**Kick-off: floor track for a robot**

We are starting a floor-mounted linear track that carries one six-axis industrial robot along a row of stations, as its seventh axis. The buyers are small fabrication shops and training centres. They have one robot for several welding or loading places, a forklift and hand tools, but no specialist fitters.

- **Load:** 500 kg, robot and everything it carries included. The centre of mass may lie 400 mm off the middle of the robot's foot.
- **Also on board, within the 500 kg:** a welding set of 60 kg on a 300 x 480 mm base.
- **Travel:** at least 3.2 m, crossed in 4 s or less, all shift long.
- **Accuracy:** back to a taught point within 0.1 mm.
- **Robot's foot:** three M16 bolts in a triangle 344 mm wide and 324 mm deep, each with a 10 mm pin 40 mm from it. Its seat is at most 550 mm above the floor.
- **Space:** at most 950 mm wide on the floor. The track's own moving parts stay inside a fenced strip 7 m long.
- **Mass:** at most 1,500 kg without robot, for the forklift.
- **Floor:** concrete, up to 15 mm out of level along the track.
- **Supply:** 400 V three-phase, 2 kW rated for this axis. The robot's power cable (21 mm) and signal cable (10 mm) travel with it.
- **Safety:** the cell follows ISO 10218-2. After a power cut or a control fault at full speed, the robot must stop on the track. Parts spent in such a crash may be replaced.
- **Surroundings:** indoors, with weld spatter and grinding dust. No daily greasing by hand.
- **Service:** the drive can be changed with the robot in place.
- **Volume and cost:** 40 a year, at a works cost of about 12,000 euros each.

Processes and suppliers are open.

## Design

**What moves, and how hard**

The robot and its load weigh 500 kg. I allow 300 kg for the carriage, so 800 kg moves. Crossing 3.2 m in 4 s needs about 1 m/s. I aim at 1.2 m/s and 2 m/s², which gives 3.2 / 1.2 + 0.6 = 3.3 s. The mass alone takes 1,600 N; with the motor's rotor, friction and the chain's drag I count 2,000 N.

**Rack instead of screw**

A 40 mm ball screw for this stroke is at least 3.5 m between bearings and starts to whirl near 400 rpm. With a 40 mm lead, 1 m/s needs 1,500 rpm, so the screw is out. A rack doesn't care about length. I use a bought helical rack, module 3, in five lengths of 1,000 and one of 250.

**Two beams with a trough between them**

A solid plate bed as stiff as two 100 x 150 x 5 tubes would be 65 mm thick and weigh over 1.7 t, which breaks the mass limit. So the bed is two such tubes, 640 over the outside, tied by six cross members 960 apart.

With the load 400 mm off centre, one beam carries about 7.5 kN. Halfway between feet it dips 7,500 x 960³ / (48 x 210,000 x 7.2 million) = 0.09 mm.

The length adds up as 3,660 stroke + 2 x 215 overtravel + 1,140 carriage with strikers + 2 x 45 buffers = 5,320.

The cable chain could lie beside the bed. Over the feet, its 196 mm tray would cover the levelling screws; outside the floor plates it makes 840 + 196 = 1,036 mm, against 950 allowed. So it goes into the trough. Its fixed end sits near the middle of the moving end's travel, so the chain needs only about half the stroke plus its bend.

**Straight seats on a welded bed**

Beams, cross members and feet are S235, sawn or laser cut and welded. At 40 a year no casting pattern pays. Welding bends a 5.3 m bed, so it is stress-relieved whole and straightened before any cut. Only the seats for rails and rack are milled. They are bars stitched to the beams in three lengths, milled a third of the bed at a time, then ground end to end in one set-up. That last step needs a long machine.

Each rail lies against a shoulder milled from its own pad, so a fitter presses it home and screws it down without measuring. The right rail is the master.

Twelve feet stand on anchored floor plates, each on two M16 levelling screws. From the nominal height they rise 18 mm before the screw head meets its nut. They sink 10 mm before the end sill meets the floor plate.

**Carriage and pedestal**

Six size 30 guide blocks carry the plate. Even if one took all 7.5 kN of its side, that is a sixth of its 47.3 kN rating. The third pair is there for the plate: the rows stand 420 apart instead of 840, and the pedestal sits across the first two.

The carriage is one 25 mm plate, laser cut, stress-relieved and milled. An apron of 360 x 550 in the same piece takes the welding set. Its 590 N acts 275 mm out, which gives 4 MPa at the root.

Loose, the set could slide off in a hard stop. On the buffers it pushes with 60 x 60,000 / 900 = 4,000 N. The feet of such sets differ, so I don't bolt them: two folded stops, 482 apart, hold the 480 mm base at its ends. Two lashing straps run over the set and through four slots in the apron. With its centre of mass taken as 300 mm up, the farther strap holds (4,000 x 300 - 590 x 240) / 370 = 2,860 N, or 1,430 N in each leg. The straps come in the box, 25 mm wide, rated 5,000 N and sleeved in leather against spatter.

The pedestal is a welded box with eight ribs and three pads for the robot's feet. It puts the seat at 496 mm.

**The drive lies down**

A motor standing on a straight reducer would rise some 200 mm above the robot's seat. A right-angle reducer lets it lie behind the pedestal with its top at 485 mm, just under the seat.

- **Speed:** 3,000 rpm / 10 x 240 mm a turn = 1.2 m/s.
- **Rated force:** 6.4 N m x 10 x 0.95 / 0.0382 m = 1,590 N. Times 1.2 m/s this is 1.9 kW, or 2.0 kW at the motor's shaft.
- **Peak force:** 19 N m gives 4,700 N, against 2,000 N needed.
- **Heating:** full strokes without a pause take at most 2,000 x √(1.2 / 3.65) = 1,150 N r.m.s.
- **Reducer:** the peak is 180 N m at the pinion, and the reducer is rated at 200.
- **Key:** 9,000 N on 51 x 3 mm is 59 MPa.

The pinion slides on by hand. One M12 screw clamps it against the shaft's shoulder, so no press force passes through the reducer's bearings.

The reducer sits on a plate in a milled pocket, and a push screw sets the mesh. Slid back 9 mm, the pinions clear the rack and the 27 kg drive lifts out by its own eye.

**Three ways to stop**

Software limits come first. Five millimetres later a fail-safe switch sees a steel cam and opens the two-channel stop circuit, 210 mm before the buffers. The motor's spring brake gives 16 x 10 / 0.0382 = 4,190 N. With 900 kg including the rotor there are 650 J to stop: 48 mm while the brake closes and 155 mm of braking, 203 in all.

If the brake fails too, two polyurethane buffers take 330 J each. At 30 kN, 105 mm above the upper bolt, the 20 mm S355 end plate sees about 570 MPa and bends. The brief lets plate and buffers be replaced after such a crash, but whether the bent plate still holds the buffers must be worked out, and the plate thickened if not. The rotor's 100 kg also load the reducer with 100 x 60,000 / 900 x 0.0382 = 255 N m, over its 200, so its maker must be asked for the overload limit.

**Cables, oil and covers**

Five keyed inlets of different sizes stand in a galvanised duct at the near end, so no plug fits a wrong place. The cables run through the duct, the closed chain and a tower on the carriage. The tower puts the chain's two runs 579 mm apart, and its 250 mm radius needs 500.

A timed pump oils the six blocks, and a felt pinion oils the rack.

A full cover would keep out more spatter, but the cost aim decides against it as standard. The beams are tapped for one, and as standard the guides and rack get only a flat sheet over the rack, caps in the rail holes and seals on the blocks.

**Made and bought**

Sheet parts are laser cut and folded, or punched. Small steel parts are sawn and drilled, and round ones turned. Rails, rack, pinions, reducer, servo, chain, pump, switches, buffers, connectors and lashing straps are bought.

Left square, the laser-cut edges of carriage plate, end plates and tower would cut a fitter's hands. Their outlines have a 1 mm chamfer. Every other edge in a hand's reach is filed before painting: openings, slots, pedestal, the welding set's stops, and the carriage's long lower edges, where milling the block seats takes the chamfer off again.

**Putting it together**

1. Set the bed on its floor plates, level and lock it.
2. Fit the master rail, then the second rail and the rack.
3. Lay floor sheets and trays, cover the rack, then lay the duct. Slide on the blocks and lower the carriage.
4. Fit end plates and buffers before any powered move.
5. Screw on the welding set's stops, bolt on pedestal and tower, lower the drive in and set the mesh.
6. Fit pump and switches, then lay the chain.

The pedestal's top has no holes over its bolts, so a torque wrench reaches them from the side.

**Check against the brief**

- **Load 500 kg, 400 mm off centre:** met at rest, by the block and beam figures above. The forces of the robot's own swings are still to be checked.
- **Welding set:** room, strength and hold met, on the 360 x 550 apron with its stops and straps. Its supply is missed, for want of a cable in the chain. The cable has to be sized from the set's current and may need a wider chain.
- **Travel and time:** met, 3,660 mm, and 3.2 m in 3.3 s, all shift long at 1,150 N r.m.s. against 1,590 rated.
- **Return within 0.1 mm:** missed, because the mesh has 0.15 mm of play. Coming in from one side helps only until the arm swings: friction and chain hold the carriage with about 2,000 - 900 x 2 = 200 N, and 200 kg of arm and load push that hard at 1 m/s². So the control ends every move creeping in from the same side, and a clamp must then grip a rail, all within the 0.7 s left of the 4. The clamp's holding force, its place and its supply through the chain are still to be worked out; the return is to be tested with both.
- **Robot's foot and seat height:** met, three M16 with pins on 344 x 324, and the seat at 496 mm, or 514 with the feet fully raised.
- **Width:** met, 840 mm.
- **7 m strip:** met. On the buffers the apron stands 475 mm beyond the near end plate and the chain's loop about 370 beyond the far one, some 6.2 m in all. The fence must clear both.
- **Mass:** met at a nominal 1,000 kg. My sum of the pieces is about a tenth higher, against 1,500 allowed, so it is to be weighed.
- **Floor 15 mm out:** met, 18 up and 10 down.
- **Supply and robot cables:** met for voltage, motor rating and both cables. The motor's losses come on top of its 2 kW, so the buyer must be asked whether the 2 kW counts at the shaft or at the supply.
- **Stopping:** met on paper with the brake; a crash on the buffers alone is to be tested, once the end plate's bending is worked out. The 203 mm leaves out switch and relay. With 30 ms for them, about 120 J reach the buffers, which can take it. The cell's ISO 10218-2 assessment is still to be done.
- **Spatter and dust:** to be tested, since the bed is open. If guides or rack suffer, the cover, not drawn yet, must become standard.
- **No daily greasing:** met, by the timed pump and its 2 litre tank. How long a filling lasts is to be worked out from the doses.
- **Drive change with robot in place:** met, 9 mm back, then up between pedestal and tower.
- **Hand tools, no specialist fitters:** not shown. Limits and gauges for levelling the bed and setting the mesh are still to be laid down.
- **Cost:** not costed, so the 12,000 euros aren't shown; parts and hours must be priced before release. Sawn tube, milling only the bed's seats, bought drive parts and the optional cover serve it.

Two weak spots remain:

- At each soft limit the rim of the switch is already 4 mm over its cam, so the switching point must be checked on site, and the soft limits moved in if it opens there.
- The tower and chain stand about 270 mm above the robot's seat and the pump almost 100, and the arm must avoid them.

The welding set's cable and the rail clamp with its supply are not in the model that follows; they hold up its release. The lashing straps aren't drawn either, but they are bought ready to use.

design.py (build123d, millimetres) builds the pieces and their assembly, and ends with product, the parts list, where each made piece names the folder of its shop programs. Its other words: bodies: what moves as one, the first standing still; joins: how the copies of a body hold; joints: a tree, each at 0 in the pose drawn; stops: copies that meet at the end of a range; loops: pins that close a linkage; couples: gears, screws, belts and cables; cables: drawn only; order: each copy with the way it comes from, and how far; show: about six seconds of the product at work; limp: a chain's hinge; in_place: wound, tied or threaded where it sits; carries: the load of its use; yearly: how many are made in a year; spec: the ratings, loads, sizes and flows of such a product; drives: what moves each axis; tools: tool points with their payload; unit: two parts of one bought reducer or screw. Part 1 of 4:

FILE: design.py
"""Floor linear track: the seventh axis of an industrial robot. x across, y along the bed, z up."""
import math
from build123d import *


# ---- Bed weldment
BED_L, BED_W = 5320, 640
MID = BED_L / 2
BEAM_W, BEAM_H, BEAM_R, BEAM_Z = 100, 150, 10, 80
BEAM_WALL = 5
BEAM_X, BEAM_MID, BEAM_TOP = (BED_W - BEAM_W) / 2, BEAM_Z + BEAM_H / 2, BEAM_Z + BEAM_H
TROUGH = BED_W - 2 * BEAM_W
VENT_D = 6
SIDE_PANEL, SIDE_PITCH, SIDE_UP = BED_L / 4, 570, 42  # each beam is tapped M6 for the four side panels of the optional cover; the holes vent it
CAP_T, CAP_PLAY = 20, 0.5  # tapped plates in the beams' ends, pushed against the outer wall
STATION_PITCH = 960
STATIONS = [MID + (k - 2.5) * STATION_PITCH for k in range(6)]
CROSS, CROSS_WALL, CROSS_R, CROSS_TOP = 80, 6, 9, 127
LEDGE, LEDGE_T, LEDGE_L = 20, 3, STATION_PITCH - CROSS  # angles under the floor sheets
SILL_W, SILL_H, SILL_WALL, SILL_R, SILL_CAP_T = 100, 50, 4, 6, 5
SILL_L = BED_W - 2 * SILL_CAP_T
BEARER_W, BEARER_T, BEARER_Z, BEARER_EDGE = 40, 8, 92, 15  # flats under the end covers
LUG_W, LUG_H, LUG_T, LUG_TOP, LUG_AT = 30, 45, 10, 10, (165, 155)  # earth lug on the left beam's inner face

# ---- Feet
FOOT_W, FOOT_L, FOOT_T, FOOT_Z = 180, 200, 25, 32
FOOT_X, FOOT_TOP = TROUGH / 2, FOOT_Z + FOOT_T
JACK_X, JACK_PITCH, JACK_L, STUD_L = 360, 90, 70, 110
GUSSET_T, GUSSET_TOP, GUSSET_FLAT, GUSSET_TOE = 15, 155, 20, 10
GUSSET_EYE, GUSSET_EYE_D = (349, 87), 20
FLOOR_X, FLOOR_W, FLOOR_L, FLOOR_T, FLOOR_R = 330, 180, 350, 20, 15
ANCHOR_D, ANCHOR_X, ANCHOR_PITCH = 18, 392, 296  # for the site's M16 chemical anchors

# ---- Guides: profile rail size 30 with long narrow blocks
# The seats of rails and rack are milled on the welded bed, then ground from end to end in one set-up.
# The shop's longest table takes a third of the bed at a time, so each seat is laid in three lengths
GRIND, SEAT_STOCK = 0.5, 4  # left for the wheel; the least that is milled off, for the weldment's bow
PAD_W, PAD_T, PAD_EDGE, PAD_PITCH, SEAT_GAP = 80, 12, 30, 1760, 1  # the edge counts from the rail's middle, outward
SHOULDER_H, RELIEF_W, RELIEF_H = 4, 4 + GRIND, 1  # the rail's shoulder is part of the pad, with a relief for the wheel at its foot
PAD_TOP, PAD_L = BEAM_TOP + PAD_T, PAD_PITCH - SEAT_GAP
PADS = [BED_L - PAD_PITCH * k for k in (2.5, 1.5, 0.5)]
RAIL_X, RAIL_Y, RAIL_L, RAIL_W, RAIL_H, RAIL_WAIST = 275, 60, 5255, 28, 26, 20.5
RAIL_PITCH, RAIL_HOLE, RAIL_HEAD, RAIL_SINK, RAIL_CAP_T = 80, 9, 14, 12, 3.5
RAIL_HOLES = [RAIL_Y + RAIL_PITCH * (k + 0.5) for k in range(66)]
PRESSER_X, PRESSER_Y, PRESSER_PITCH = 253, 137, 293  # M6 for the clamps that press the rail to its shoulder while it is screwed down
BLOCK_W, BLOCK_H, BLOCK_GAP, BLOCK_L, BLOCK_STEEL, BLOCK_PLAY = 60, 45, 6, 120.4, 93, 0.1
BLOCK_HOLES, BLOCK_TAP = [(x, y) for x in (-20, 20) for y in (-30, 30)], 10
BLOCK_PORT_Z, BLOCK_PORT_L = 36, 8
BLOCK_ROWS = [(-400, 0), (20, 0), (440, 180)]  # place under the carriage, and the way its oil port faces

# ---- Rack and pinion: helical, module 3, 20 degrees
MODULE, PRESSURE, RACK_PITCH, BACKLASH = 3, math.radians(20), 10, 0.15
HELIX = math.acos(math.pi * MODULE / RACK_PITCH)
FACE_ANGLE = math.atan(math.tan(PRESSURE) / math.cos(HELIX))
RACK, RACK_LINE, RACK_Z, RACK_START = 29, 26, 208, 35
RACK_L, RACK_SHORT, RACK_HOLE_PITCH, RACK_HOLE_BACK, RACK_SINK, RACK_PIN_END = 1000, 250, 125, 9, 9, 35
RACK_BACK = 214
RACKS = [(RACK_START, RACK_SHORT)] + [(RACK_START + RACK_SHORT + RACK_L * k, RACK_L) for k in range(5)]
SEAT_W, SEAT_H, SEAT_LIP = 25, 20, 10  # a bar on the beam's inner face; its lip backs the rack
SEATS = [(RACK_START, RACK_SHORT + RACK_L), (RACKS[2][0], 2 * RACK_L), (RACKS[4][0], 2 * RACK_L)]
PINION_TEETH, PINION_W, FELT_TEETH, FELT_W, FELT_BORE = 24, 31, 17, 30, 12
PINION_HUB_D, PINION_HUB_L = 58, 40
PINION_R, FELT_R = (n * RACK_PITCH / math.tau for n in (PINION_TEETH, FELT_TEETH))
MESH_Z = RACK_Z + RACK / 2
GUARD_W, GUARD_L, GUARD_T, GUARD_X, GUARD_SCREW_X = 54, PAD_PITCH - 2, 2, 211, 230
GUARDS, GUARD_HOLES = [MID + PAD_PITCH * k for k in (-1, 0, 1)], (-840, -630, -220, 220, 630, 840)

# ---- Ends
END_T, END_H, END_Z, END_R, NOTCH_Z, NOTCH_R = 20, 300, 30, 10, 130, 15
END_BOLTS = [(RAIL_X, BEAM_MID + dz) for dz in (-32, 32)]
BUFFER_D, BUFFER_L, BUFFER_BASE, BUFFER_STUD, BUFFER_X, BUFFER_Z = 50, 45, 3, 42, 245, 292
STRIKER_W, STRIKER_H, STRIKER_T, STRIKER_Z, STRIKER_PITCH = 60, 45, 10, 270, 30  # on the carriage's corners; each takes nearly all of a buffer's face
CLEAT_W, CLEAT_L, CLEAT_H, CLEAT_T, CLEAT_X, CLEAT_PITCH = 48, 32, 28, 3, 293, 27  # angles for the optional cover; the carriage passes under their tops
CLEAT_SCREW_DOWN, CLEAT_TAP_Y = 16, 22
CAM_W, CAM_H, CAM_L, CAM_PITCH = 16, 16, 250, GUARD_HOLES[1] - GUARD_HOLES[0]  # higher than three times the switch's range
CAMS, CAM_Z = [GUARDS[0] + GUARD_HOLES[0] + CAM_PITCH / 2, GUARDS[-1] + GUARD_HOLES[-1] - CAM_PITCH / 2], PAD_TOP + GUARD_T

# ---- Trough: floor, tray and duct
LANE = -17  # middle of the trough beside the rack
SHEET_T, SHEET_W, SHEET_L, SHEET_SCREW = 3, TROUGH - 4, STATION_PITCH - 2, 20
SHEET_TOP = CROSS_TOP + SHEET_T
TRAY_SCREW, DUCT_SCREW = 85, 40  # to each side of the lane
TREAD_L, TREAD_W, TREAD_H, TREAD_PITCH, TREAD_ROWS, TREAD_FROM = 16, 3, 1.5, 25, 36, 112
COVER_T, COVER_W, COVER_EDGE, COVER_SCREW_X = 2, TROUGH - 6, 12, 135
COVER_ROWS = (58, STATIONS[0] - CROSS / 2 - BEARER_EDGE)
TRAY_W, TRAY_H, TRAY_T, TRAY_Y = 196, 75, 2, 990  # the tray is three lengths and the duct two
TRAYS = [(TRAY_Y, MID), (MID, STATIONS[4]), (STATIONS[4], BED_L + END_T)]  # under the chain's whole lower run; the last ends in the end plate's notch
LANE_Z = SHEET_TOP + TRAY_T
DUCT_W, DUCT_H, DUCT_T, DUCT_LIP, DUCT_Y, DUCT_L = 132, 48, 1.2, 12, -15, 1550
LID_PLAY, LID_H, SHIM_W, SHIM_L = 0.5, 17, 110, 30
LID_W = DUCT_W + 2 * (LID_PLAY + DUCT_T)
DIMPLE_D, DIMPLE_H, DIMPLE_Z, DIMPLE_ROWS, CATCH_D = 3, LID_PLAY + 0.3, 11, (-700, 0, 700), 5  # dimples in the lid's skirts snap into holes in the duct
PRY_L, PRY_H, PRY_ROWS = 20, 5, (-640, 640)  # notches in the skirts, for a screwdriver
TRAY_ROWS = [y + s * SHEET_SCREW for y in STATIONS[1:] for s in (-1, 1)][:-1]
DUCT_ROWS = [y + SHEET_SCREW for y in STATIONS[:3]]
# The inlets stand one behind another under the first lid, each on an angle of its own, with 25 or more for fingers on both sides of its plug
PANEL_W, PANEL_H, PANEL_FOOT, PANEL_T, PANEL_Y, PANEL_PITCH, PANEL_SCREW = 64, 45, 45, 3, 25, 340, (24, 28)
SOCKET_UP, SOCKET_PITCH, SOCKET_THREAD, SOCKET_PLAY = 25, 1.5, 12, 0.5  # sockets and cables
SOCKETS = {"M12": (16, 12, 20), "M17": (16, 17, 20), "M23": (20, 23, 26), "M27": (20, 27, 30), "M40": (32, 40, 40)}  # panel thread, coupling thread, collar
SHELLS, SOCKET_NUTS = {16: 45, 20: 55, 32: 75}, {16: (19, 2.8), 20: (24, 3), 32: (36, 4)}  # by panel thread: length of the closed back shell, and the nut
CONTACTS = {"M12": (8,), "M17": (3, 9), "M23": (6,), "M27": (3, 9, 14), "M40": (3, 9, 13)}  # in each ring
# Each cable's place in the chain, its diameter and its socket, in the order of the inlets; no two sockets are of one size, so no plug fits another
LEADS = {"robot power": (17, 21, "M40"), "servo power": (48, 12, "M23"), "robot signal": (-26, 10, "M27"), "encoder": (-41, 8, "M17"), "auxiliary": (-53, 7, "M12")}
PANEL_ROWS = {lead: PANEL_Y + PANEL_PITCH * k for k, lead in enumerate(LEADS)}
# Where each cable lies along the duct's wall while it passes the other inlets: across, and up from the floor
WALL_LANES = {"robot power": (53, 13), "servo power": (57, 31), "earth": (-60, 4), "robot signal": (-58, 14), "encoder": (-59, 25), "auxiliary": (-59, 36)}
BOND_D, BOND_AT = 6, 425  # the carriage's earth lead, in the middle of the lane, and its screw on the carriage
CORES = [(x, d) for x, d, _ in LEADS.values()] + [(0, BOND_D)]

# ---- Carriage; places on it count from the middle of its top
CAR_Y, CAR_W, CAR_L, CAR_T, CAR_R = 2720, 610, 1120, 25, 10
REBATE, REBATE_X = 5, RAIL_X - BLOCK_W / 2  # milled seats for the guide blocks
REBATES = {1: REBATE_X, -1: REBATE_X - 1}  # the right blocks are clamped against their shoulder while they are screwed on; the left ones find their rail
APRON_W, APRON_L = 360, 550
APRON_Y = -(CAR_L + APRON_L) / 2  # the middle of the apron and of the welding set's base, 300 x 480
SET_STOP_AT, SET_STOP_W, SET_STOP_H, SET_STOP_FOOT, SET_STOP_T, SET_STOP_SCREW = 241, 200, 30, 32, 5, (70, 18)
STRAP_SLOT, STRAP_SLOTS = (32, 8), [(x, y) for x in (-165, 165) for y in (-130, 130)]  # for two lashing straps over the set
DECK = PAD_TOP + BLOCK_H + CAR_T - REBATE
NOSE = CAR_L / 2 + STRIKER_T
TRAVEL = (BUFFER_L - CAR_Y + NOSE, BED_L - BUFFER_L - CAR_Y - NOSE)  # buffer to buffer; the soft limits at -1890 and 1770 leave a stroke of 3660
STRIKER_SCREW_Z, STRIKER_TAP = (REBATE - CAR_T) / 2, 8
BLOCK_HEAD, BLOCK_SINK, OIL_HOLE_D, OIL_HOLE_OFF = 14, 9, 10, 84
SMALL_TAPS, TAP_ROOM = {4: 10, 5: 12}, 3  # small threads are blind: their depth, and the drilled room below
OIL_HOLES = [(s * RAIL_X, y + (-OIL_HOLE_OFF if turn else OIL_HOLE_OFF)) for s in (1, -1) for y, turn in BLOCK_ROWS]
SWITCHES, SWITCH_D, SWITCH_L, SWITCH_GAP, SWITCH_NUT = [(GUARD_SCREW_X, y) for y in (-535, 535)], 18, 80, 2.5, 4  # inductive; the thread sets the gap

# ---- Pedestal
PED_Y, PED_W, PED_L, PED_T, PED_HOLE = -235, 370, 480, 25 - GRIND, 140
PED_BOLTS = [(x, y) for x in (-165, 0, 165) for y in (-218, 0, 218) if x or y]
PED_SINK, PED_MARGIN, PED_R = 1, 2, 8  # its milled seat in the carriage's top
PED_PINS, PIN_D, PIN_L, PIN_LEAD, PIN_LAND = [(-160, -160), (160, 160)], 16, 13, 4, 3.5  # DIN 6321 locating pins, one round and one diamond
PIN_SHANK, PIN_HOLE, PIN_PRESS, PIN_MOUTH = 8, 10, 0.03, 1  # their n6 shanks are pressed into the carriage
COLUMN_W, COLUMN_L, COLUMN_WALL, COLUMN_R, COLUMN_H = 250, 350, 8, 16, 135
RIB_W, RIB_T, RIB_SNIPE, RIB_X, RIB_Y = 55, 10, 10, 76, 100
TOP, TOP_T, TOP_R = 490, 15, 10
ROBOT_PAD_W, ROBOT_PAD_L, ROBOT_PAD_T, ROBOT_PIN_OFF = 130, 150, 15, 40
ROBOT_PADS = [(0, -162), (-172, 162), (172, 162)]
SEAT_Z = PED_T + COLUMN_H + TOP_T + ROBOT_PAD_T

# ---- Drive
DRIVE_X, DRIVE_Y = RACK_BACK - RACK_LINE - PINION_R, 410
FELT_X, FELT_Y = RACK_BACK - RACK_LINE - FELT_R, 320
POCKET_DEEP, POCKET_X, POCKET_R, POCKET_PLAY, UNMESH = 8, (64, 236), 10, 0.3, 9
OPENING_D, FELT_OPENING_D = 138, 68
MOUNT_T, MOUNT_L, MOUNT_X, MOUNT_R, MOUNT_SLOT = 16, 220, (-70, 80), 12, 6
MOUNT_SCREWS = [(-54, -92), (66, -92), (-40, 92), (66, 92)]
RELIEF_AT, RELIEF_R = (-57, 78), 9  # the plate's corner clears the tower when the drive is drawn out of mesh
FLANGE_Z = MOUNT_T - POCKET_DEEP
PILOT_D, PILOT_L, FLANGE, FLANGE_T, FLANGE_PCD = 130, 30, 140, 15, 165  # output face of a size 140 planetary reducer
FLANGE_HOLES = [(sx * FLANGE_PCD / math.sqrt(8), sy * FLANGE_PCD / math.sqrt(8)) for sx in (-1, 1) for sy in (-1, 1)]
SHAFT_D, SHAFT_PLAY, KEY_W, KEY_H, KEY_L, KEY_DEEP = 40, 0.02, 12, 8, 63, 5  # the pinion slides on by hand, H7/h6, over a DIN 6885 key
SPACER_D, SPACER_BORE, SPACER_L = 50, SHAFT_D + 0.1, DECK + FLANGE_Z - PILOT_L - MESH_Z - PINION_W / 2 - PINION_HUB_L
RETAINER_D, RETAINER_T, RETAINER_SCREW_L = 52, 10, 35  # its M12, tightened to 90 N m, clamps pinion and spacer against the shaft's shoulder
RATIO, PLANET_RATIO, PLANET_R, PLANET_Z, PLANET_W, BEVEL_Z, MOTOR_FACE = 10, -2.25, 30, 37, 16, 105, 125
MOTOR, MOTOR_PILOT, MOTOR_PCD, MOTOR_SHAFT, MOTOR_FLANGE_T, MOTOR_L = 130, 110, 145, 22, 14, 245  # 130 frame servo
MOTOR_HOLES = [(sx * MOTOR_PCD / math.sqrt(8), sy * MOTOR_PCD / math.sqrt(8)) for sx in (-1, 1) for sy in (-1, 1)]
MOTOR_PLUGS = {"servo power": (-87, 18, 180), "encoder": (-87, -18, 222)}  # x, z, and how far behind the flange
PLUG_REACH, PLUG_L, PLUG_THREAD = 32, 55, 10
EYE_AT, EYE_BOSS, EYE_TAP, EYE_L = (0, -104, 170), 22, 16, 13  # over the centre of gravity of the whole drive, 27 kg
EYE_D, EYE_WIRE, EYE_COLLAR = 36, 8, (20, 6)  # DIN 580 M8
RUN = 0.05  # running clearance
PUSH_W, PUSH_L, PUSH_H, PUSH_X, PUSH_PITCH, PUSH_Z, PUSH_BOLT_L = 20, 48, 25, 50, 30, 15, 45
AXLE_HEX, AXLE_THREAD, AXLE_RELIEF, AXLE_BORE, AXLE_PORT, AXLE_OIL_D = 19, 12, (9.4, 3), 5, 10, 2
AXLE_DROP, AXLE_JOURNAL = DECK - POCKET_DEEP - MESH_Z - FELT_W / 2 - 0.5, FELT_W + 1
PAN_AT, PAN_W, PAN_L, PAN_H, PAN_T = (92, 380), 98, 200, 101, 2  # guard round both pinions, under the carriage
PAN_FLANGE, PAN_SCREW, PAN_GAP, PAN_NOTCH = 25, (53, 13), 1, (11, 19, 69)  # the notch passes the rack: depth, foot, head
PAN_CORNER, SKIRT_H, SKIRT_T = 2 * PAN_T, 30, 3

# ---- Chain tower and cable chain 35 x 125
TOWER_Y, TOWER_W, TOWER_D, TOWER_H, TOWER_T, TOWER_R = 555, 190, 55, 385, 5, 6
WINDOW_W, WINDOW_H, WINDOW_Z, WINDOW_R = 58, 200, 28, 5
TOWER_BASE_X, TOWER_BASE_Y, TOWER_BASE_T = (-128, 95), (-65, 5), 10  # from the middle of the web's outer face
TOWER_SCREWS = [(-113, -48), (-113, -12), (-55, -30), (55, -30)]
SHELF_W, SHELF_Y, SHELF_T, SHELF_SLOT = 206, (-62, 155), 8, (150, 46, -28)
BRACE_L, BRACE_H, BRACE_TOE = 145, 135, 10
SHELF_TOP = TOWER_BASE_T + TOWER_H + SHELF_T
LINK_PITCH, LINK_H, LINK_W, LINK_IN, LINK_WALL, LINK_PIN, LINKS = 62.5, 54, 150, 125, 5, 16, 49
LINK_BACK, LINK_BEND, LINK_CAMBER, LINK_RISE, LINK_LIE = 0, 30, 0.4, 1, 0.06  # degrees: room between the links each way, arch of the upper run, its rise off the tower, and the lower run's off the tray
LINK_ARCH = 19
LINK_END_L, MOVING_END_L, LINK_EAR_T, LINK_EAR_ROWS = 110, 145, 4, (55, 55 + 2 * SHEET_SCREW)
CLAMP_L, CLAMP_AT, CLAMP_SCREWS = 14, 36, (-12, 35)  # strain relief in each end link
CLAMP_H, JAW_H, JAW_SINK, JAW_Z = LINK_H - 2 * LINK_WALL, 30, 15, 350  # a third clamp holds the cables in the tower
JAW_Y = -TOWER_T - JAW_H
CHAIN_FIXED = (STATIONS[3] + SHEET_SCREW + LINK_EAR_ROWS[0], LANE_Z + LINK_H / 2)
CHAIN_PIVOT, CHAIN_LIFT = SHELF_Y[1], 1  # over the shelf's edge, so that the last link can swing down at the far end of the stroke
CHAIN_MOVING = (CAR_Y + TOWER_Y + CHAIN_PIVOT, DECK + SHELF_TOP + CHAIN_LIFT + LINK_H / 2)

# ---- Lubrication and wiring on the carriage
PUMP_X, PUMP_Y, PUMP_Z = -184, 268, 170  # its back face, and the underside of its lid
PUMP_W, PUMP_L, PUMP_LID, TANK_H, PUMP_SCREWS = 120, 175, 10, 128, [(-70, 32), (70, 32)]
PUMP_HEAD, PUMP_FLANGE, PUMP_FILLER, PUMP_PORTS = (74, 120, 105), 13, (-101, 55), {"oil": (-20, 30), "cable": (-30, 78)}
BRACKET_T, BRACKET_R, BRACKET_H, BRACKET_FOOT, BRACKET_SCREWS = 5, 6, 220, 65, [(48, -55), (48, 55)]
MANIFOLD, MANIFOLD_AT, MANIFOLD_SCREWS, OUTLET_PITCH, OUTLET_Z = (124, 20, 22), (-52, 170), 108, 13, 9
OIL_D, FEED_D, SENSOR_D = 4, 6, 5
CLIP_W, CLIP_T, CLIP_REACH, CLIP_HOLE = 10, 1.2, 8, 4.4  # P-clips on the long lines
OIL_CLIPS = {0: -130, 2: 240, 3: -130, 5: 160}  # guide block, and where its line is held
SWITCH_LANES = [(1, 230, GUARD_SCREW_X), (0, 245, 243)]  # each switch's port on the hub, and where its lead crosses the carriage and runs along it
CLIPS = {  # place, and the way to the screw
    OIL_D: [(OIL_HOLES[k][0], y, 180 * (OIL_HOLES[k][0] < 0)) for k, y in OIL_CLIPS.items()],
    SENSOR_D: [(SWITCH_LANES[0][2], y, 0) for y in (170, -130, -350)] + [(SWITCH_LANES[1][2], 320, 0), (72, SWITCH_LANES[0][1], -90), (72, SWITCH_LANES[1][1], 90)],
}
ROBOT_PANEL_AT, ROBOT_PANEL_W, ROBOT_PANEL_H, ROBOT_SOCKET_Z, ROBOT_PANEL_SCREW = (-16, 315), 116, 85, 60, (45, 28)
ROBOT_SOCKETS = {"robot signal": -36, "robot power": 31}
HUB, HUB_AT, HUB_SCREWS, HUB_PORTS = (30, 110, 20), (-95, 310), 96, (-28, 0, 28)

# ---- Standard parts: head diameter, key, and the sizes of nut and washer
CAP_HEAD = {5: (8.5, 4), 6: (10, 5), 8: (13, 6), 10: (16, 8), 12: (18, 10), 16: (24, 14)}
BUTTON_HEAD = {4: (7.6, 2.2, 2.5), 5: (9.5, 2.75, 3), 6: (10.5, 3.3, 4)}
NUT = {5: (8, 4.7), 8: (13, 6.8), 12: (18, 10.8), 16: (24, 14.8)}
WASHER = {8: (8.4, 16, 1.6), 10: (10.5, 20, 2), 12: (13, 24, 2.5), 16: (17, 30, 3)}
CLEAR = {4: 4.5, 5: 5.5, 6: 6.6, 8: 9, 10: 11, 12: 13.5, 16: 17.5}
PITCH = {4: 0.7, 5: 0.8, 6: 1, 8: 1.25, 10: 1.5, 12: 1.75, 16: 2}
SUNK_HEAD, LARGE_WASHER, SPRING_WASHER = {5: (11.2, 3), 6: (13.44, 4)}, (6.4, 18, 1.6), (6.1, 11.8, 1.6)  # ISO 10642, ISO 7093 M6, DIN 127 M6
RING_D, RING_HOLE, RING_T, RING_SLEEVE, RING_BARREL = 12, 6.4, 1, 6.7, (13, 26.5)  # crimp terminal M6

DRILL_POINT = 0.3  # of its diameter
EDGE_BREAK = 1  # chamfer on laser-cut outlines that a hand can reach

UP = (Align.CENTER, Align.CENTER, Align.MIN)
SIDES = (1, -1)


# ---------------------------------------------------------------- features
def slab(x0, x1, y0, y1, z0, z1, mode=Mode.ADD):
    with Locations((x0, y0, z0)):
        Box(x1 - x0, y1 - y0, z1 - z0, align=Align.MIN, mode=mode)


def rods(d, points, start, end, axis="z", mode=Mode.ADD):
    """Cylinders from start to end along an axis; points give the two other coordinates."""
    place = {"z": lambda a, b: Pos(a, b, start), "y": lambda a, b: Pos(a, start, b) * Rot(-90, 0, 0), "x": lambda a, b: Pos(start, a, b) * Rot(0, 90, 0)}[axis]
    with Locations(*[place(*p) for p in points]):
        Cylinder(d / 2, end - start, align=UP, mode=mode)


def holes(d, points, start, end, axis="z"):
    rods(d, points, start, end, axis, Mode.SUBTRACT)


def turned(profile, axis="z", mode=Mode.ADD):
    """Revolves a profile of (radius, place along the axis)."""
    with BuildSketch(Plane.XZ if axis == "z" else Plane.XY) as section:
        with BuildLine():
            Polyline(*profile, close=True)
        make_face()
    revolve(section.sketch, Axis.Z if axis == "z" else Axis.Y, mode=mode)


def blind_holes(d, points, z, depth):
    """Holes that end in the drill's point; a negative depth goes down from z."""
    holes(d, points, min(z, z + depth), max(z, z + depth))
    with Locations(*[Location((x, y, z + depth), (0 if depth > 0 else 180, 0, 0)) for x, y in points]):
        Cone(d / 2, 0, DRILL_POINT * d, align=UP, mode=Mode.SUBTRACT)


def hexagon(across, z0, z1, mode=Mode.ADD, plane=Plane.XY):
    with BuildSketch(plane.offset(z0)) as section:
        RegularPolygon(across / 2, 6, major_radius=False)
    extrude(section.sketch, z1 - z0, mode=mode)


def box_tube(plane, w, h, wall, r, length, both=True):
    with BuildSketch(plane) as section:
        RectangleRounded(w, h, r)
        RectangleRounded(w - 2 * wall, h - 2 * wall, r - wall, mode=Mode.SUBTRACT)
    extrude(section.sketch, length / 2 if both else length, both=both)


def plate(w, l, r, t, at=(0, 0), z=0, mode=Mode.ADD):
    with BuildSketch(Plane.XY.offset(z)) as outline:
        with Locations(at):
            RectangleRounded(w, l, r)
    extrude(outline.sketch, t, mode=mode)


def channel(w, h, t, r, length, lip=0):
    """A folded U along y, open upward, with inward lips if lip is given."""
    with BuildSketch(Plane.XZ) as section:
        rise = h if lip else h + 2 * (r + t)
        with Locations((0, rise / 2)):
            RectangleRounded(w, rise, r + t)
            RectangleRounded(w - 2 * t, rise - 2 * t, r, mode=Mode.SUBTRACT)
        with Locations((0, h - t if lip else h)):
            Rectangle(w - 2 * lip, rise, align=(Align.CENTER, Align.MIN), mode=Mode.SUBTRACT)
    extrude(section.sketch, length / 2, both=True)


def pair(x, rows, middle=0):
    return [(middle + s * x, y) for y in rows for s in SIDES]


def break_edges(part):
    """Chamfers the outline of a flat plate on both faces."""
    faces = part.faces().sort_by(Axis.Z)
    chamfer(faces[0].outer_wire().edges() + faces[-1].outer_wire().edges(), EDGE_BREAK)


O = [(0, 0)]


# ---------------------------------------------------------------- bed weldment
SIDE_HOLES = [(SIDE_PANEL * (k - 1.5) + SIDE_PITCH * j, SIDE_UP) for k in range(4) for j in (-1, 0, 1)]


def make_side_beam():
    with BuildPart() as beam:
        box_tube(Plane.XZ, BEAM_W, BEAM_H, BEAM_WALL, BEAM_R, BED_L)
        holes(6, SIDE_HOLES, 0, BEAM_W, "x")
    return beam.part


CAP_HOLES = [(x - BEAM_X - CAP_PLAY, z - BEAM_MID) for x, z in END_BOLTS]


def make_beam_cap():  # the welder grinds a chamfer for the bead and dresses it flush
    with BuildPart() as cap:
        plate(BEAM_W - 2 * (BEAM_WALL + CAP_PLAY), BEAM_H - 2 * (BEAM_WALL + CAP_PLAY), BEAM_R - BEAM_WALL, CAP_T)
        holes(16, CAP_HOLES, 0, CAP_T)
    return cap.part


CROSS_HOLES = pair(TRAY_SCREW, (-SHEET_SCREW, SHEET_SCREW), LANE) + pair(DUCT_SCREW, [SHEET_SCREW], LANE) + [(LANE, SHEET_SCREW)]


def make_cross_member():
    with BuildPart() as tube:
        box_tube(Plane.YZ, CROSS, CROSS, CROSS_WALL, CROSS_R, TROUGH)
        holes(6, CROSS_HOLES, 0, CROSS)
    return tube.part


def make_floor_ledge():
    with BuildPart() as angle:
        slab(0, LEDGE, -LEDGE_L / 2, LEDGE_L / 2, 0, LEDGE_T)
        slab(0, LEDGE_T, -LEDGE_L / 2, LEDGE_L / 2, 0, LEDGE)
    return angle.part


def make_end_sill():
    with BuildPart() as tube:
        box_tube(Plane.YZ, SILL_W, SILL_H, SILL_WALL, SILL_R, SILL_L)
        holes(VENT_D, O, -SILL_H, 0)  # vent
    return tube.part


def make_sill_cap():
    with BuildPart() as cap:
        plate(SILL_W, SILL_H, SILL_R, SILL_CAP_T)
    return cap.part


BEARER_HOLES = pair(COVER_SCREW_X, [BEARER_W / 2 - BEARER_EDGE])


def make_cover_bearer():
    with BuildPart() as bar:
        Box(TROUGH, BEARER_W, BEARER_T, align=UP)
        holes(5, BEARER_HOLES, 0, BEARER_T)
    return bar.part


LUG_HOLE = [(LUG_W / 2, LUG_H / 3)]


def make_earth_lug():
    with BuildPart() as lug:
        with BuildSketch():
            with BuildLine():
                Polyline((0, 0), (LUG_W, 0), (LUG_W, LUG_H / 2), (LUG_TOP, LUG_H), (0, LUG_H), close=True)
            make_face()
        extrude(amount=LUG_T)
        holes(8, LUG_HOLE, 0, LUG_T)
    return lug.part


RAIL_SCREWS = [(0, y - RAIL_Y - RAIL_L / 2) for y in RAIL_HOLES]
PAD_SCREWS = [(GUARD_SCREW_X, y + dy) for y in GUARDS for dy in GUARD_HOLES]
GUARD_SCREWS, CAM_SCREWS = PAD_SCREWS[2:-2], PAD_SCREWS[:2] + PAD_SCREWS[-2:]


def pad_holes(side):
    """Threads and their places in one length of the right (1) or left (-1) pad, from the rail's middle."""
    taps = {8: [(RAIL_X, y) for y in RAIL_HOLES], 6: [(PRESSER_X, PRESSER_Y + PRESSER_PITCH * k) for k in range(6)], **({5: PAD_SCREWS} if side > 0 else {})}
    return {d: [(side * (x - RAIL_X), y - PADS[0]) for x, y in points if y < PADS[0] + PAD_L / 2] for d, points in taps.items()}


def rail_pad(side):  # one bar, welded along both edges; the holes run on into the beam's wall
    inner, shoulder, top = PAD_EDGE - PAD_W, RAIL_W / 2, PAD_T + SHOULDER_H
    outline = [(inner, 0), (PAD_EDGE, 0), (PAD_EDGE, top), (shoulder, top), (shoulder, PAD_T - RELIEF_H), (shoulder - RELIEF_W, PAD_T - RELIEF_H),
        (shoulder - RELIEF_W, PAD_T), (inner, PAD_T)]
    with BuildPart() as pad:
        with BuildSketch(Plane.XZ):
            with BuildLine():
                Polyline(*[(side * x, z) for x, z in outline], close=True)
            make_face()
        extrude(amount=PAD_L / 2, both=True)
        for d, points in pad_holes(side).items():
            holes(d, points, 0, PAD_T)
    return pad.part


def make_master_pad():
    return rail_pad(1)


def make_second_pad():
    return rail_pad(-1)


def rack_holes(length):
    return [RACK_HOLE_PITCH * (k + 0.5) for k in range(length // RACK_HOLE_PITCH)]


RACK_SCREWS = [(RACK_BACK - RACK_HOLE_BACK, y + dy) for y, length in RACKS for dy in rack_holes(length)]
RACK_PINS = [(RACK_BACK - RACK_HOLE_BACK, y + dy) for y, length in RACKS for dy in (RACK_PIN_END, length - RACK_PIN_END)]


def on_seat(points, start, length):
    return [(x - RACK_BACK, y - start - length / 2) for x, y in points if start < y < start + length]


def rack_seat(start, length):  # the rack's back is x = 0
    back, half = TROUGH / 2 - RACK_BACK, (length - SEAT_GAP) / 2
    with BuildPart() as bar:
        slab(back - SEAT_W, back, -half, half, 0, SEAT_H)
        slab(0, back, -half, half, 0, SEAT_H + SEAT_LIP)
        slab(-RELIEF_W, 0, -half, half, SEAT_H - RELIEF_H, SEAT_H, Mode.SUBTRACT)
        holes(8, on_seat(RACK_SCREWS, start, length), 0, SEAT_H)
        holes(8 - PIN_PRESS, on_seat(RACK_PINS, start, length), 0, SEAT_H)  # reamed through each rack once it is aligned
    return bar.part


def make_short_rack_seat():
    return rack_seat(*SEATS[0])


def make_rack_seat():
    return rack_seat(*SEATS[1])


FOOT_STUD = [(JACK_X - FOOT_X - FOOT_W / 2, 0)]
FOOT_JACKS = [(FOOT_STUD[0][0], s * JACK_PITCH / 2) for s in SIDES]


def make_foot_plate():
    with BuildPart() as foot:
        plate(FOOT_W, FOOT_L, 3, FOOT_T)
        holes(16, FOOT_JACKS, 0, FOOT_T)
        holes(ANCHOR_D, FOOT_STUD, 0, FOOT_T)
    return foot.part


def make_foot_gusset():  # notched round the beam; the eye takes a lifting shackle
    side, under, top = BEAM_W, BEAM_Z - FOOT_TOP, GUSSET_TOP - FOOT_TOP
    with BuildPart() as gusset:
        with BuildSketch():
            with BuildLine():
                Polyline((0, 0), (FOOT_W - 3, 0), (FOOT_W - 3, GUSSET_TOE), (side + GUSSET_FLAT, top), (side, top), (side, under), (0, under), close=True)
            make_face()
            with Locations((GUSSET_EYE[0] - FOOT_X, GUSSET_EYE[1] - FOOT_TOP)):
                Circle(GUSSET_EYE_D / 2, mode=Mode.SUBTRACT)
        extrude(amount=GUSSET_T)
    return gusset.part


FLOOR_ANCHORS, FLOOR_STUD = [(ANCHOR_X - FLOOR_X, s * ANCHOR_PITCH / 2) for s in SIDES], [(JACK_X - FLOOR_X, 0)]


def make_floor_plate():
    with BuildPart() as floor:
        plate(FLOOR_W, FLOOR_L, FLOOR_R, FLOOR_T)
        holes(ANCHOR_D, FLOOR_ANCHORS, 0, FLOOR_T)
        holes(16, FLOOR_STUD, 0, FLOOR_T)
    return floor.part


# ---------------------------------------------------------------- ends
def on_end(points):
    return [(s * x, z - END_Z) for x, z in points for s in SIDES]


CLEAT_SCREWS = [(CLEAT_X + s * CLEAT_PITCH / 2, END_Z + END_H - CLEAT_SCREW_DOWN) for s in SIDES]


def make_end_plate():
    with BuildPart() as end:
        with BuildSketch() as outline:
            Rectangle(BED_W, END_H, align=(Align.CENTER, Align.MIN))
            with Locations((0, NOTCH_Z - END_Z + END_H / 2)):
                RectangleRounded(TROUGH, END_H, NOTCH_R, mode=Mode.SUBTRACT)
            rows = outline.vertices().group_by(Axis.Y)
            fillet(rows[0] + rows[-1], END_R)
        extrude(amount=END_T)
        break_edges(end)
        holes(CLEAR[16], on_end(END_BOLTS), 0, END_T)
        holes(CLEAR[12], on_end([(BUFFER_X, BUFFER_Z)]), 0, END_T)
        holes(6, on_end(CLEAT_SCREWS), 0, END_T)
    return end.part


def folded_angle(foot, height, t, r, width):
    """A folded L along y: its foot toward +x on z = 0, its back upright on x = 0."""
    with BuildSketch(Plane.XZ) as section:
        Rectangle(foot, height, align=Align.MIN)
        fillet(section.vertices().sort_by_distance((0, 0, 0))[0], r + t)
        with Locations((t, t)):
            RectangleRounded(2 * foot, 2 * height, r, align=Align.MIN, mode=Mode.SUBTRACT)
    extrude(section.sketch, width / 2, both=True)


CLEAT_TAPS = [(CLEAT_TAP_Y, s * CLEAT_PITCH / 2) for s in SIDES]


def make_cover_cleat():  # lies on its top, which is tapped for the optional cover
    with BuildPart() as cleat:
        folded_angle(CLEAT_L, CLEAT_H, CLEAT_T, CLEAT_T, CLEAT_W)
        holes(5, CLEAT_TAPS, 0, CLEAT_T)
        holes(CLEAR[6], [(y, CLEAT_SCREW_DOWN) for _, y in CLEAT_TAPS], 0, CLEAT_T, "x")
    return cleat.part


STRIKER_HOLES, STRIKER_FOOT = pair(STRIKER_PITCH / 2, [0]), STRIKER_Z - DECK - STRIKER_SCREW_Z


def make_striker():  # the origin lies between its screws, on the face against the carriage
    with BuildPart() as striker:
        slab(-STRIKER_W / 2, STRIKER_W / 2, STRIKER_FOOT, STRIKER_FOOT + STRIKER_H, 0, STRIKER_T)
        with Locations(*[(x, y, STRIKER_T) for x, y in STRIKER_HOLES]):
            CounterSinkHole(CLEAR[6] / 2, SUNK_HEAD[6][0] / 2, counter_sink_angle=90)
    return striker.part


def make_limit_cam():
    with BuildPart() as cam:
        Box(CAM_W, CAM_L, CAM_H, align=UP)
        with Locations(*[(0, s * CAM_PITCH / 2, CAM_H) for s in SIDES]):
            CounterSinkHole(CLEAR[5] / 2, SUNK_HEAD[5][0] / 2, counter_sink_angle=90)
    return cam.part


def make_rack_guard():
    with BuildPart() as guard:
        plate(GUARD_W, GUARD_L, 2, GUARD_T)
        holes(CLEAR[5], [(GUARD_SCREW_X - GUARD_X, y) for y in GUARD_HOLES], 0, GUARD_T)
    return guard.part


# ---------------------------------------------------------------- trough
SHEET_ROW = STATION_PITCH / 2 - SHEET_SCREW
SHEET_HOLES, SHEET_DUCT_HOLES = pair(TRAY_SCREW, (-SHEET_ROW, SHEET_ROW), LANE), pair(DUCT_SCREW, [-SHEET_ROW], LANE) + [(LANE, -SHEET_ROW)]
TREADS = [(LANE + s * (TREAD_FROM + TREAD_PITCH * i), TREAD_PITCH * (j - (TREAD_ROWS - 1) / 2), 45 if (i + j) % 2 else -45)
          for s in SIDES for i in range(4) for j in range(TREAD_ROWS)]


def make_tread_plate():  # the ribs are embossed beside the lane, where a mill rolls them all over
    with BuildPart() as rib:
        with BuildSketch():
            Rectangle(TREAD_L + 2 * TREAD_H, TREAD_W + 2 * TREAD_H)
        with BuildSketch(Plane.XY.offset(TREAD_H)):
            Rectangle(TREAD_L, TREAD_W)
        loft(ruled=True)
    with BuildPart() as sheet:
        Box(SHEET_W, SHEET_L, SHEET_T, align=UP)
        holes(CLEAR[6], SHEET_HOLES + SHEET_DUCT_HOLES, 0, SHEET_T)
        for z, mode in ((SHEET_T, Mode.ADD), (0, Mode.SUBTRACT)):
            with Locations(*[Location((x, y, z), (0, 0, turn)) for x, y, turn in TREADS]):
                add(rib.part, mode=mode)
    return sheet.part


def make_floor_sheet():  # plain, in the last bay
    with BuildPart() as sheet:
        plate(SHEET_W, SHEET_L, 2, SHEET_T)
        holes(CLEAR[6], SHEET_HOLES, 0, SHEET_T)
    return sheet.part


def make_end_cover():
    span = COVER_ROWS[1] - COVER_ROWS[0]
    with BuildPart() as cover:
        plate(COVER_W, span + 2 * COVER_EDGE, 3, COVER_T)
        holes(CLEAR[5], pair(COVER_SCREW_X, (-span / 2, span / 2)), 0, COVER_T)
    return cover.part


DUCTS = [DUCT_Y + DUCT_L * k for k in (0.5, 1.5)]
DUCT_HOLES = pair(DUCT_SCREW, [(y - DUCT_Y) % DUCT_L - DUCT_L / 2 for y in DUCT_ROWS]) + [(0, DUCT_ROWS[0] - DUCTS[0])]
DUCT_PANEL_HOLES, CATCH_Z = pair(PANEL_SCREW[0], [y + PANEL_SCREW[1] - DUCTS[0] for y in PANEL_ROWS.values()]), DUCT_H + DUCT_T - DIMPLE_Z


def tray_holes(start, end):
    return [(x, y - (start + end) / 2) for x, y in pair(TRAY_SCREW, TRAY_ROWS) + pair(DUCT_SCREW, DUCT_ROWS) if start < y < end]


def tray(start, end):
    with BuildPart() as trough:
        channel(TRAY_W, TRAY_H, TRAY_T, TRAY_T, end - start)
        holes(CLEAR[6], tray_holes(start, end), 0, TRAY_T)
    return trough.part


def make_chain_tray():
    return tray(*TRAYS[0])


def make_middle_tray():
    return tray(*TRAYS[1])


def make_far_tray():
    return tray(*TRAYS[2])


def make_duct():
    with BuildPart() as duct:
        channel(DUCT_W, DUCT_H, DUCT_T, DUCT_T, DUCT_L, DUCT_LIP)
        holes(CLEAR[6], DUCT_HOLES, 0, DUCT_T)
        holes(5, DUCT_PANEL_HOLES, 0, DUCT_T)  # for flush press-in studs
        holes(CATCH_D, [(y, CATCH_Z) for y in DIMPLE_ROWS], -DUCT_W, DUCT_W, "x")
    return duct.part


def make_duct_lid():
    with BuildPart() as lid:
        channel(LID_W, LID_H, DUCT_T, DUCT_T, DUCT_L)
        for x, mode in ((LID_W / 2 - DUCT_T, Mode.ADD), (LID_W / 2, Mode.SUBTRACT)):
            with Locations(*[Location((s * x, y, DIMPLE_Z), (0, -90 * s, 0)) for s in SIDES for y in DIMPLE_ROWS]):
                Cone(DIMPLE_D / 2 + DIMPLE_H, DIMPLE_D / 2, DIMPLE_H, align=UP, mode=mode)
        with Locations(*[(0, y, LID_H) for y in PRY_ROWS]):
            Box(2 * LID_W, PRY_L, 2 * PRY_H, mode=Mode.SUBTRACT)
    return lid.part


def make_duct_shim():  # as thick as the tray
    with BuildPart() as shim:
        plate(SHIM_W, SHIM_L, 2, TRAY_T)
        holes(CLEAR[6], pair(DUCT_SCREW, [0]) + O, 0, TRAY_T)
    return shim.part


INLET_SCREWS = pair(PANEL_SCREW[0], PANEL_SCREW[1:])


def inlet_angle(size):
    with BuildPart() as angle:
        slab(-PANEL_W / 2, PANEL_W / 2, 0, PANEL_T, 0, PANEL_H)
        slab(-PANEL_W / 2, PANEL_W / 2, 0, PANEL_FOOT, 0, PANEL_T)
        holes(SOCKETS[size][0] + SOCKET_PLAY, [(0, SOCKET_UP)], 0, PANEL_T, "y")
        holes(CLEAR[5], INLET_SCREWS, 0, PANEL_T)
    return angle.part


def make_base_panel():
    return inlet_angle("M40")


def make_middle_panel():  # takes the M27 inlet too
    return inlet_angle("M23")


def make_small_panel():  # takes the M12 inlet too
    return inlet_angle("M17")


DECK_SOCKETS = [(x, ROBOT_SOCKET_Z, LEADS[lead][2]) for lead, x in ROBOT_SOCKETS.items()]
ROBOT_PANEL_HOLES = [(ROBOT_PANEL_SCREW[1], s * ROBOT_PANEL_SCREW[0]) for s in SIDES]


def make_robot_panel():  # it stands on the carriage turned by a right angle, its foot toward the tower
    with BuildPart() as panel:
        folded_angle(PANEL_FOOT, ROBOT_PANEL_H, PANEL_T, PANEL_T, ROBOT_PANEL_W)
        for x, z, size in DECK_SOCKETS:
            holes(SOCKETS[size][0] + SOCKET_PLAY, [(-x, z)], 0, PANEL_T, "x")
        holes(CLEAR[6], ROBOT_PANEL_HOLES, 0, PANEL_T)
    return panel.part


# ---------------------------------------------------------------- carriage
def moved(points, at):
    return [(x + at[0], y + at[1]) for x, y in points]


BLOCK_SCREWS = [p for s in SIDES for y, _ in BLOCK_ROWS for p in moved(BLOCK_HOLES, (s * RAIL_X, y))]
DECK_PINS = moved(PED_PINS, (0, PED_Y))
PED_SEAT = (PED_W + 2 * PED_MARGIN, PED_L + 2 * PED_MARGIN, PED_R + PED_MARGIN)
STRIKERS = [Rot(0, 0, turn) * Pos(s * BUFFER_X, -CAR_L / 2, STRIKER_SCREW_Z) * Rot(90, 0, 0) for turn in (0, 180) for s in SIDES]
STRIKER_SCREWS = [striker * Pos(x, y) for striker in STRIKERS for x, y in STRIKER_HOLES]
PUSH_SCREWS = [(0, s * PUSH_PITCH / 2) for s in SIDES]
PAN_SCREWS = [(PAN_SCREW[0], s * (PAN_L / 2 + PAN_SCREW[1])) for s in SIDES]
DECK_SCREWS = {  # what is screwed to the carriage: thread, places
    "pedestal": (16, moved(PED_BOLTS, (0, PED_Y))),
    "drive": (10, moved(MOUNT_SCREWS, (DRIVE_X, DRIVE_Y))),
    "tower": (8, moved(TOWER_SCREWS, (LANE, TOWER_Y))),
    "pump": (8, moved(BRACKET_SCREWS, (PUMP_X, PUMP_Y))),
    "push": (6, moved(PUSH_SCREWS, (PUSH_X, DRIVE_Y))),
    "panel": (6, moved(pair(ROBOT_PANEL_SCREW[0], ROBOT_PANEL_SCREW[1:]), ROBOT_PANEL_AT)),
    "manifold": (5, moved(pair(MANIFOLD_SCREWS / 2, [0]), MANIFOLD_AT)),
    "hub": (5, moved([(0, s * HUB_SCREWS / 2) for s in SIDES], HUB_AT)),
    "guard": (6, moved(PAN_SCREWS, PAN_AT)),
    "earth": (6, [(LANE, BOND_AT)]),
    "stops": (6, moved(pair(SET_STOP_SCREW[0], [s * (SET_STOP_AT + SET_STOP_SCREW[1]) for s in SIDES]), (0, APRON_Y))),
    "clips": (4, [tuple((Pos(x, y) * Rot(0, 0, turn) * Pos(CLIP_REACH + d / 2, 0)).position)[:2] for d, places in CLIPS.items() for x, y, turn in places]),
}


def carriage_blank():
    with BuildSketch() as outline:
        Rectangle(CAR_W, CAR_L)
        with Locations((0, -(CAR_L + APRON_L) / 2)):
            Rectangle(APRON_W, APRON_L)
        fillet(outline.vertices(), CAR_R)
        with BuildSketch(mode=Mode.PRIVATE) as opening:  # the pinions drop through it clear of the rack, then slide into mesh
            for x, y, d in ((DRIVE_X, DRIVE_Y, OPENING_D), (FELT_X, FELT_Y, FELT_OPENING_D)):
                with Locations((x - UNMESH / 2, y)):
                    SlotCenterToCenter(UNMESH, d)
        add(opening.sketch, mode=Mode.SUBTRACT)
        with Locations(*moved(STRAP_SLOTS, (0, APRON_Y))):
            SlotOverall(*STRAP_SLOT, rotation=90, mode=Mode.SUBTRACT)
    return outline.sketch


def make_carriage_plate():  # the blank is stress-relieved, and packed up as it lies for milling, so that the seats stay true when it is let go
    with BuildPart() as deck:
        extrude(carriage_blank(), -CAR_T)
        break_edges(deck)
        plate(POCKET_X[1] - POCKET_X[0], MOUNT_L + POCKET_PLAY, POCKET_R, POCKET_DEEP, (sum(POCKET_X) / 2, DRIVE_Y), -POCKET_DEEP, Mode.SUBTRACT)
        plate(*PED_SEAT, PED_SINK, (0, PED_Y), -PED_SINK, Mode.SUBTRACT)
        for s, x in REBATES.items():
            slab(*sorted((s * x, s * CAR_W / 2)), -CAR_L / 2, CAR_L / 2, -CAR_T, REBATE - CAR_T, Mode.SUBTRACT)
        holes(CLEAR[8], BLOCK_SCREWS, -CAR_T, 0)
        holes(BLOCK_HEAD, BLOCK_SCREWS, -BLOCK_SINK, 0)
        for d, points in [*DECK_SCREWS.values(), (OIL_HOLE_D, OIL_HOLES), (SWITCH_D, SWITCHES)]:
            holes(d, points, -SMALL_TAPS.get(d, CAR_T), 0)
            if d in SMALL_TAPS:
                blind_holes(d - PITCH[d], points, 0, -SMALL_TAPS[d] - TAP_ROOM)
        blind_holes(PIN_SHANK - PIN_PRESS, DECK_PINS, -PED_SINK, -PIN_HOLE)
        with Locations(*STRIKER_SCREWS):
            holes(6, O, -STRIKER_TAP, 0)
            blind_holes(6 - PITCH[6], O, 0, -STRIKER_TAP - TAP_ROOM)
    return deck.part


def make_set_stop():  # one at each end of the welding set's base, its foot turned away from the set
    with BuildPart() as stop:
        folded_angle(SET_STOP_FOOT, SET_STOP_H, SET_STOP_T, SET_STOP_T, SET_STOP_W)
        holes(CLEAR[6], [(SET_STOP_SCREW[1], s * SET_STOP_SCREW[0]) for s in SIDES], 0, SET_STOP_T)
    return stop.part


def make_pedestal_base():
    with BuildPart() as base:
        plate(PED_W, PED_L, PED_R, PED_T)
        holes(PED_HOLE, O, 0, PED_T)
        holes(CLEAR[16], PED_BOLTS, 0, PED_T)
        with Locations(*[Location((x, y, 0), (180, 0, 0)) for x, y in PED_PINS]):  # reamed through, with a lead-in
            CounterSinkHole(PIN_D / 2, PIN_D / 2 + PIN_MOUTH, counter_sink_angle=90)
    return base.part


def make_pedestal_column():
    with BuildPart() as column:
        box_tube(Plane.XY, COLUMN_W, COLUMN_L, COLUMN_WALL, COLUMN_R, COLUMN_H, both=False)
    return column.part

def make_pedestal_rib():
    with BuildPart() as rib:
        with BuildSketch() as outline:
            Rectangle(RIB_W, COLUMN_H, align=Align.MIN)
            chamfer(outline.vertices().group_by(Axis.X)[0], RIB_SNIPE)
        extrude(amount=RIB_T)
    return rib.part


def make_pedestal_top():
    with BuildPart() as top:
        plate(TOP, TOP, TOP_R, TOP_T)
        holes(PED_HOLE, O, 0, TOP_T)
        holes(16, ROBOT_PADS, 0, TOP_T)  # tapped through the pads, for the robot's bolts
    return top.part


def make_robot_pad():
    with BuildPart() as pad:
        Box(ROBOT_PAD_W, ROBOT_PAD_L, ROBOT_PAD_T, align=UP)
        holes(16, O, 0, ROBOT_PAD_T)  # M16 and a 10 H7 pin for one of the robot's three feet
        holes(10, [(0, ROBOT_PIN_OFF)], 0, ROBOT_PAD_T)
    return pad.part


def make_tower_base():
    with BuildPart() as base:
        plate(TOWER_BASE_X[1] - TOWER_BASE_X[0], TOWER_BASE_Y[1] - TOWER_BASE_Y[0], 5, TOWER_BASE_T, (sum(TOWER_BASE_X) / 2, sum(TOWER_BASE_Y) / 2))
        break_edges(base)
        holes(CLEAR[8], TOWER_SCREWS, 0, TOWER_BASE_T)
    return base.part


WINDOW_AT, JAW_HOLES = (0, WINDOW_Z + (WINDOW_H - TOWER_H) / 2), [(x, JAW_Z - TOWER_BASE_T - TOWER_H / 2) for x in CLAMP_SCREWS]


def make_tower_channel():
    with BuildPart() as tower:
        channel(TOWER_W, TOWER_D, TOWER_T, TOWER_R, TOWER_H)
        chamfer(tower.edges().filter_by(Axis.Y).group_by(Axis.Z)[-1], EDGE_BREAK)
        plate(WINDOW_W, WINDOW_H, WINDOW_R, TOWER_T, WINDOW_AT, mode=Mode.SUBTRACT)
        holes(5, JAW_HOLES, 0, TOWER_T)
    return tower.part


SHELF_HOLES = pair(TRAY_SCREW, [CHAIN_PIVOT - y for y in LINK_EAR_ROWS])


def make_tower_shelf():
    with BuildPart() as shelf:
        plate(SHELF_W, SHELF_Y[1] - SHELF_Y[0], 5, SHELF_T, (0, sum(SHELF_Y) / 2))
        plate(*SHELF_SLOT[:2], 10, SHELF_T, (0, SHELF_SLOT[2]), mode=Mode.SUBTRACT)  # cable way
        break_edges(shelf)
        holes(6, SHELF_HOLES, 0, SHELF_T)
    return shelf.part


def make_tower_brace():
    with BuildPart() as brace:
        with BuildSketch():
            with BuildLine():
                Polyline((0, 0), (0, -BRACE_H), (BRACE_TOE, -BRACE_H), (BRACE_L, -BRACE_TOE), (BRACE_L, 0), close=True)
            make_face()
        extrude(amount=SHELF_T)
        break_edges(brace)
    return brace.part


AXLE_AT = (FELT_X - DRIVE_X, FELT_Y - DRIVE_Y)


def make_drive_plate():  # slides in the carriage's pocket to set the mesh; its four screws hold the thrust by friction
    with BuildPart() as mount:
        plate(MOUNT_X[1] - MOUNT_X[0], MOUNT_L, MOUNT_R, MOUNT_T, (sum(MOUNT_X) / 2, 0))
        plate(MOUNT_L, MOUNT_L, RELIEF_R, MOUNT_T, (RELIEF_AT[0] - MOUNT_L / 2, RELIEF_AT[1] + MOUNT_L / 2), mode=Mode.SUBTRACT)
        holes(PILOT_D, O, 0, MOUNT_T)
        with BuildSketch():
            with Locations(*MOUNT_SCREWS):
                SlotCenterToCenter(MOUNT_SLOT, CLEAR[10])
        extrude(amount=MOUNT_T, mode=Mode.SUBTRACT)
        holes(10, FLANGE_HOLES, 0, MOUNT_T)
        holes(AXLE_THREAD, [AXLE_AT], 0, MOUNT_T)
    return mount.part


def folded_strip(plane, corners, length, both=False):
    """A strip of the guard's sheet along its middle line."""
    with BuildSketch(plane) as section:
        with BuildLine():
            FilletPolyline(*corners, radius=PAN_CORNER - PAN_T / 2)
        trace(line_width=PAN_T)
    extrude(section.sketch, length, both=both)


def make_pinion_guard():  # a pan that is open toward the rack; it also catches the felt's drips
    mid, side, top, inset = PAN_T / 2, (PAN_L - PAN_T) / 2, PAN_H - PAN_T / 2, PAN_CORNER + PAN_GAP
    half = [(side, mid), (side, top), (PAN_L / 2 + PAN_FLANGE, top)]
    with BuildPart() as pan:
        folded_strip(Plane.YZ.offset(inset), [(-y, z) for y, z in half[::-1]] + half, PAN_W - inset)
        folded_strip(Plane.XZ, [(mid, PAN_H - PAN_GAP), (mid, mid), (inset, mid)], PAN_L / 2 - inset, both=True)
        slab(PAN_W - PAN_NOTCH[0], PAN_W, -PAN_L, PAN_L, *PAN_NOTCH[1:], Mode.SUBTRACT)
        holes(CLEAR[6], PAN_SCREWS, 0, PAN_H)
    return pan.part


def make_guard_skirt():  # shuts the guard above the rack's cover
    with BuildPart() as skirt:
        slab(0, SKIRT_T, -PAN_L / 2, PAN_L / 2, 0, SKIRT_H)
    return skirt.part


def make_push_block():
    with BuildPart() as block:
        Box(PUSH_W, PUSH_L, PUSH_H, align=UP)
        holes(CLEAR[6], PUSH_SCREWS, 0, PUSH_H)
        holes(8, [(0, PUSH_Z)], -PUSH_W, PUSH_W, "x")
    return block.part


def sleeve(bore, d, length, edge=0.5):
    with BuildPart() as ring:
        Cylinder(d / 2, length, align=UP)
        holes(bore, O, 0, length)
        chamfer(ring.edges().filter_by(GeomType.CIRCLE), edge)
    return ring.part


def make_pinion_spacer():
    return sleeve(SPACER_BORE, SPACER_D, SPACER_L)


def make_pinion_retainer():
    return sleeve(CLEAR[12], RETAINER_D, RETAINER_T)


AXLE_END, AXLE_TOP, AXLE_OIL_Z = -AXLE_DROP - AXLE_JOURNAL, MOUNT_T, -AXLE_DROP - AXLE_JOURNAL / 2


def make_felt_axle():  # hollow: oil enters at the top and leaves inside the felt; the washer's screw plugs the bore
    thread, journal, neck = AXLE_THREAD / 2, FELT_BORE / 2 - RUN, AXLE_RELIEF[0] / 2
    with BuildPart() as axle:
        hexagon(AXLE_HEX, -AXLE_DROP, 0)
        turned([(0, AXLE_TOP), (thread - 1, AXLE_TOP), (thread, AXLE_TOP - 1), (thread, AXLE_RELIEF[1]), (neck, AXLE_RELIEF[1]), (neck, 0), (0, 0)])
        turned([(0, -AXLE_DROP), (journal, -AXLE_DROP), (journal, AXLE_END + 1), (journal - 1, AXLE_END), (0, AXLE_END)])
        holes(AXLE_BORE, O, AXLE_END, AXLE_TOP)
        holes(6, O, AXLE_TOP - AXLE_PORT, AXLE_TOP)
        holes(6, O, AXLE_END, AXLE_END + AXLE_PORT)
        holes(AXLE_OIL_D, [(0, AXLE_OIL_Z)], -AXLE_HEX, AXLE_HEX, "y")
    return axle.part


def make_pump_bracket():
    with BuildPart() as bracket:
        folded_angle(BRACKET_FOOT, BRACKET_H, BRACKET_T, BRACKET_R, PUMP_L)
        holes(CLEAR[8], BRACKET_SCREWS, 0, BRACKET_T)
        holes(CLEAR[8], [(y, PUMP_Z + z) for y, z in PUMP_SCREWS], 0, BRACKET_T, "x")
    return bracket.part
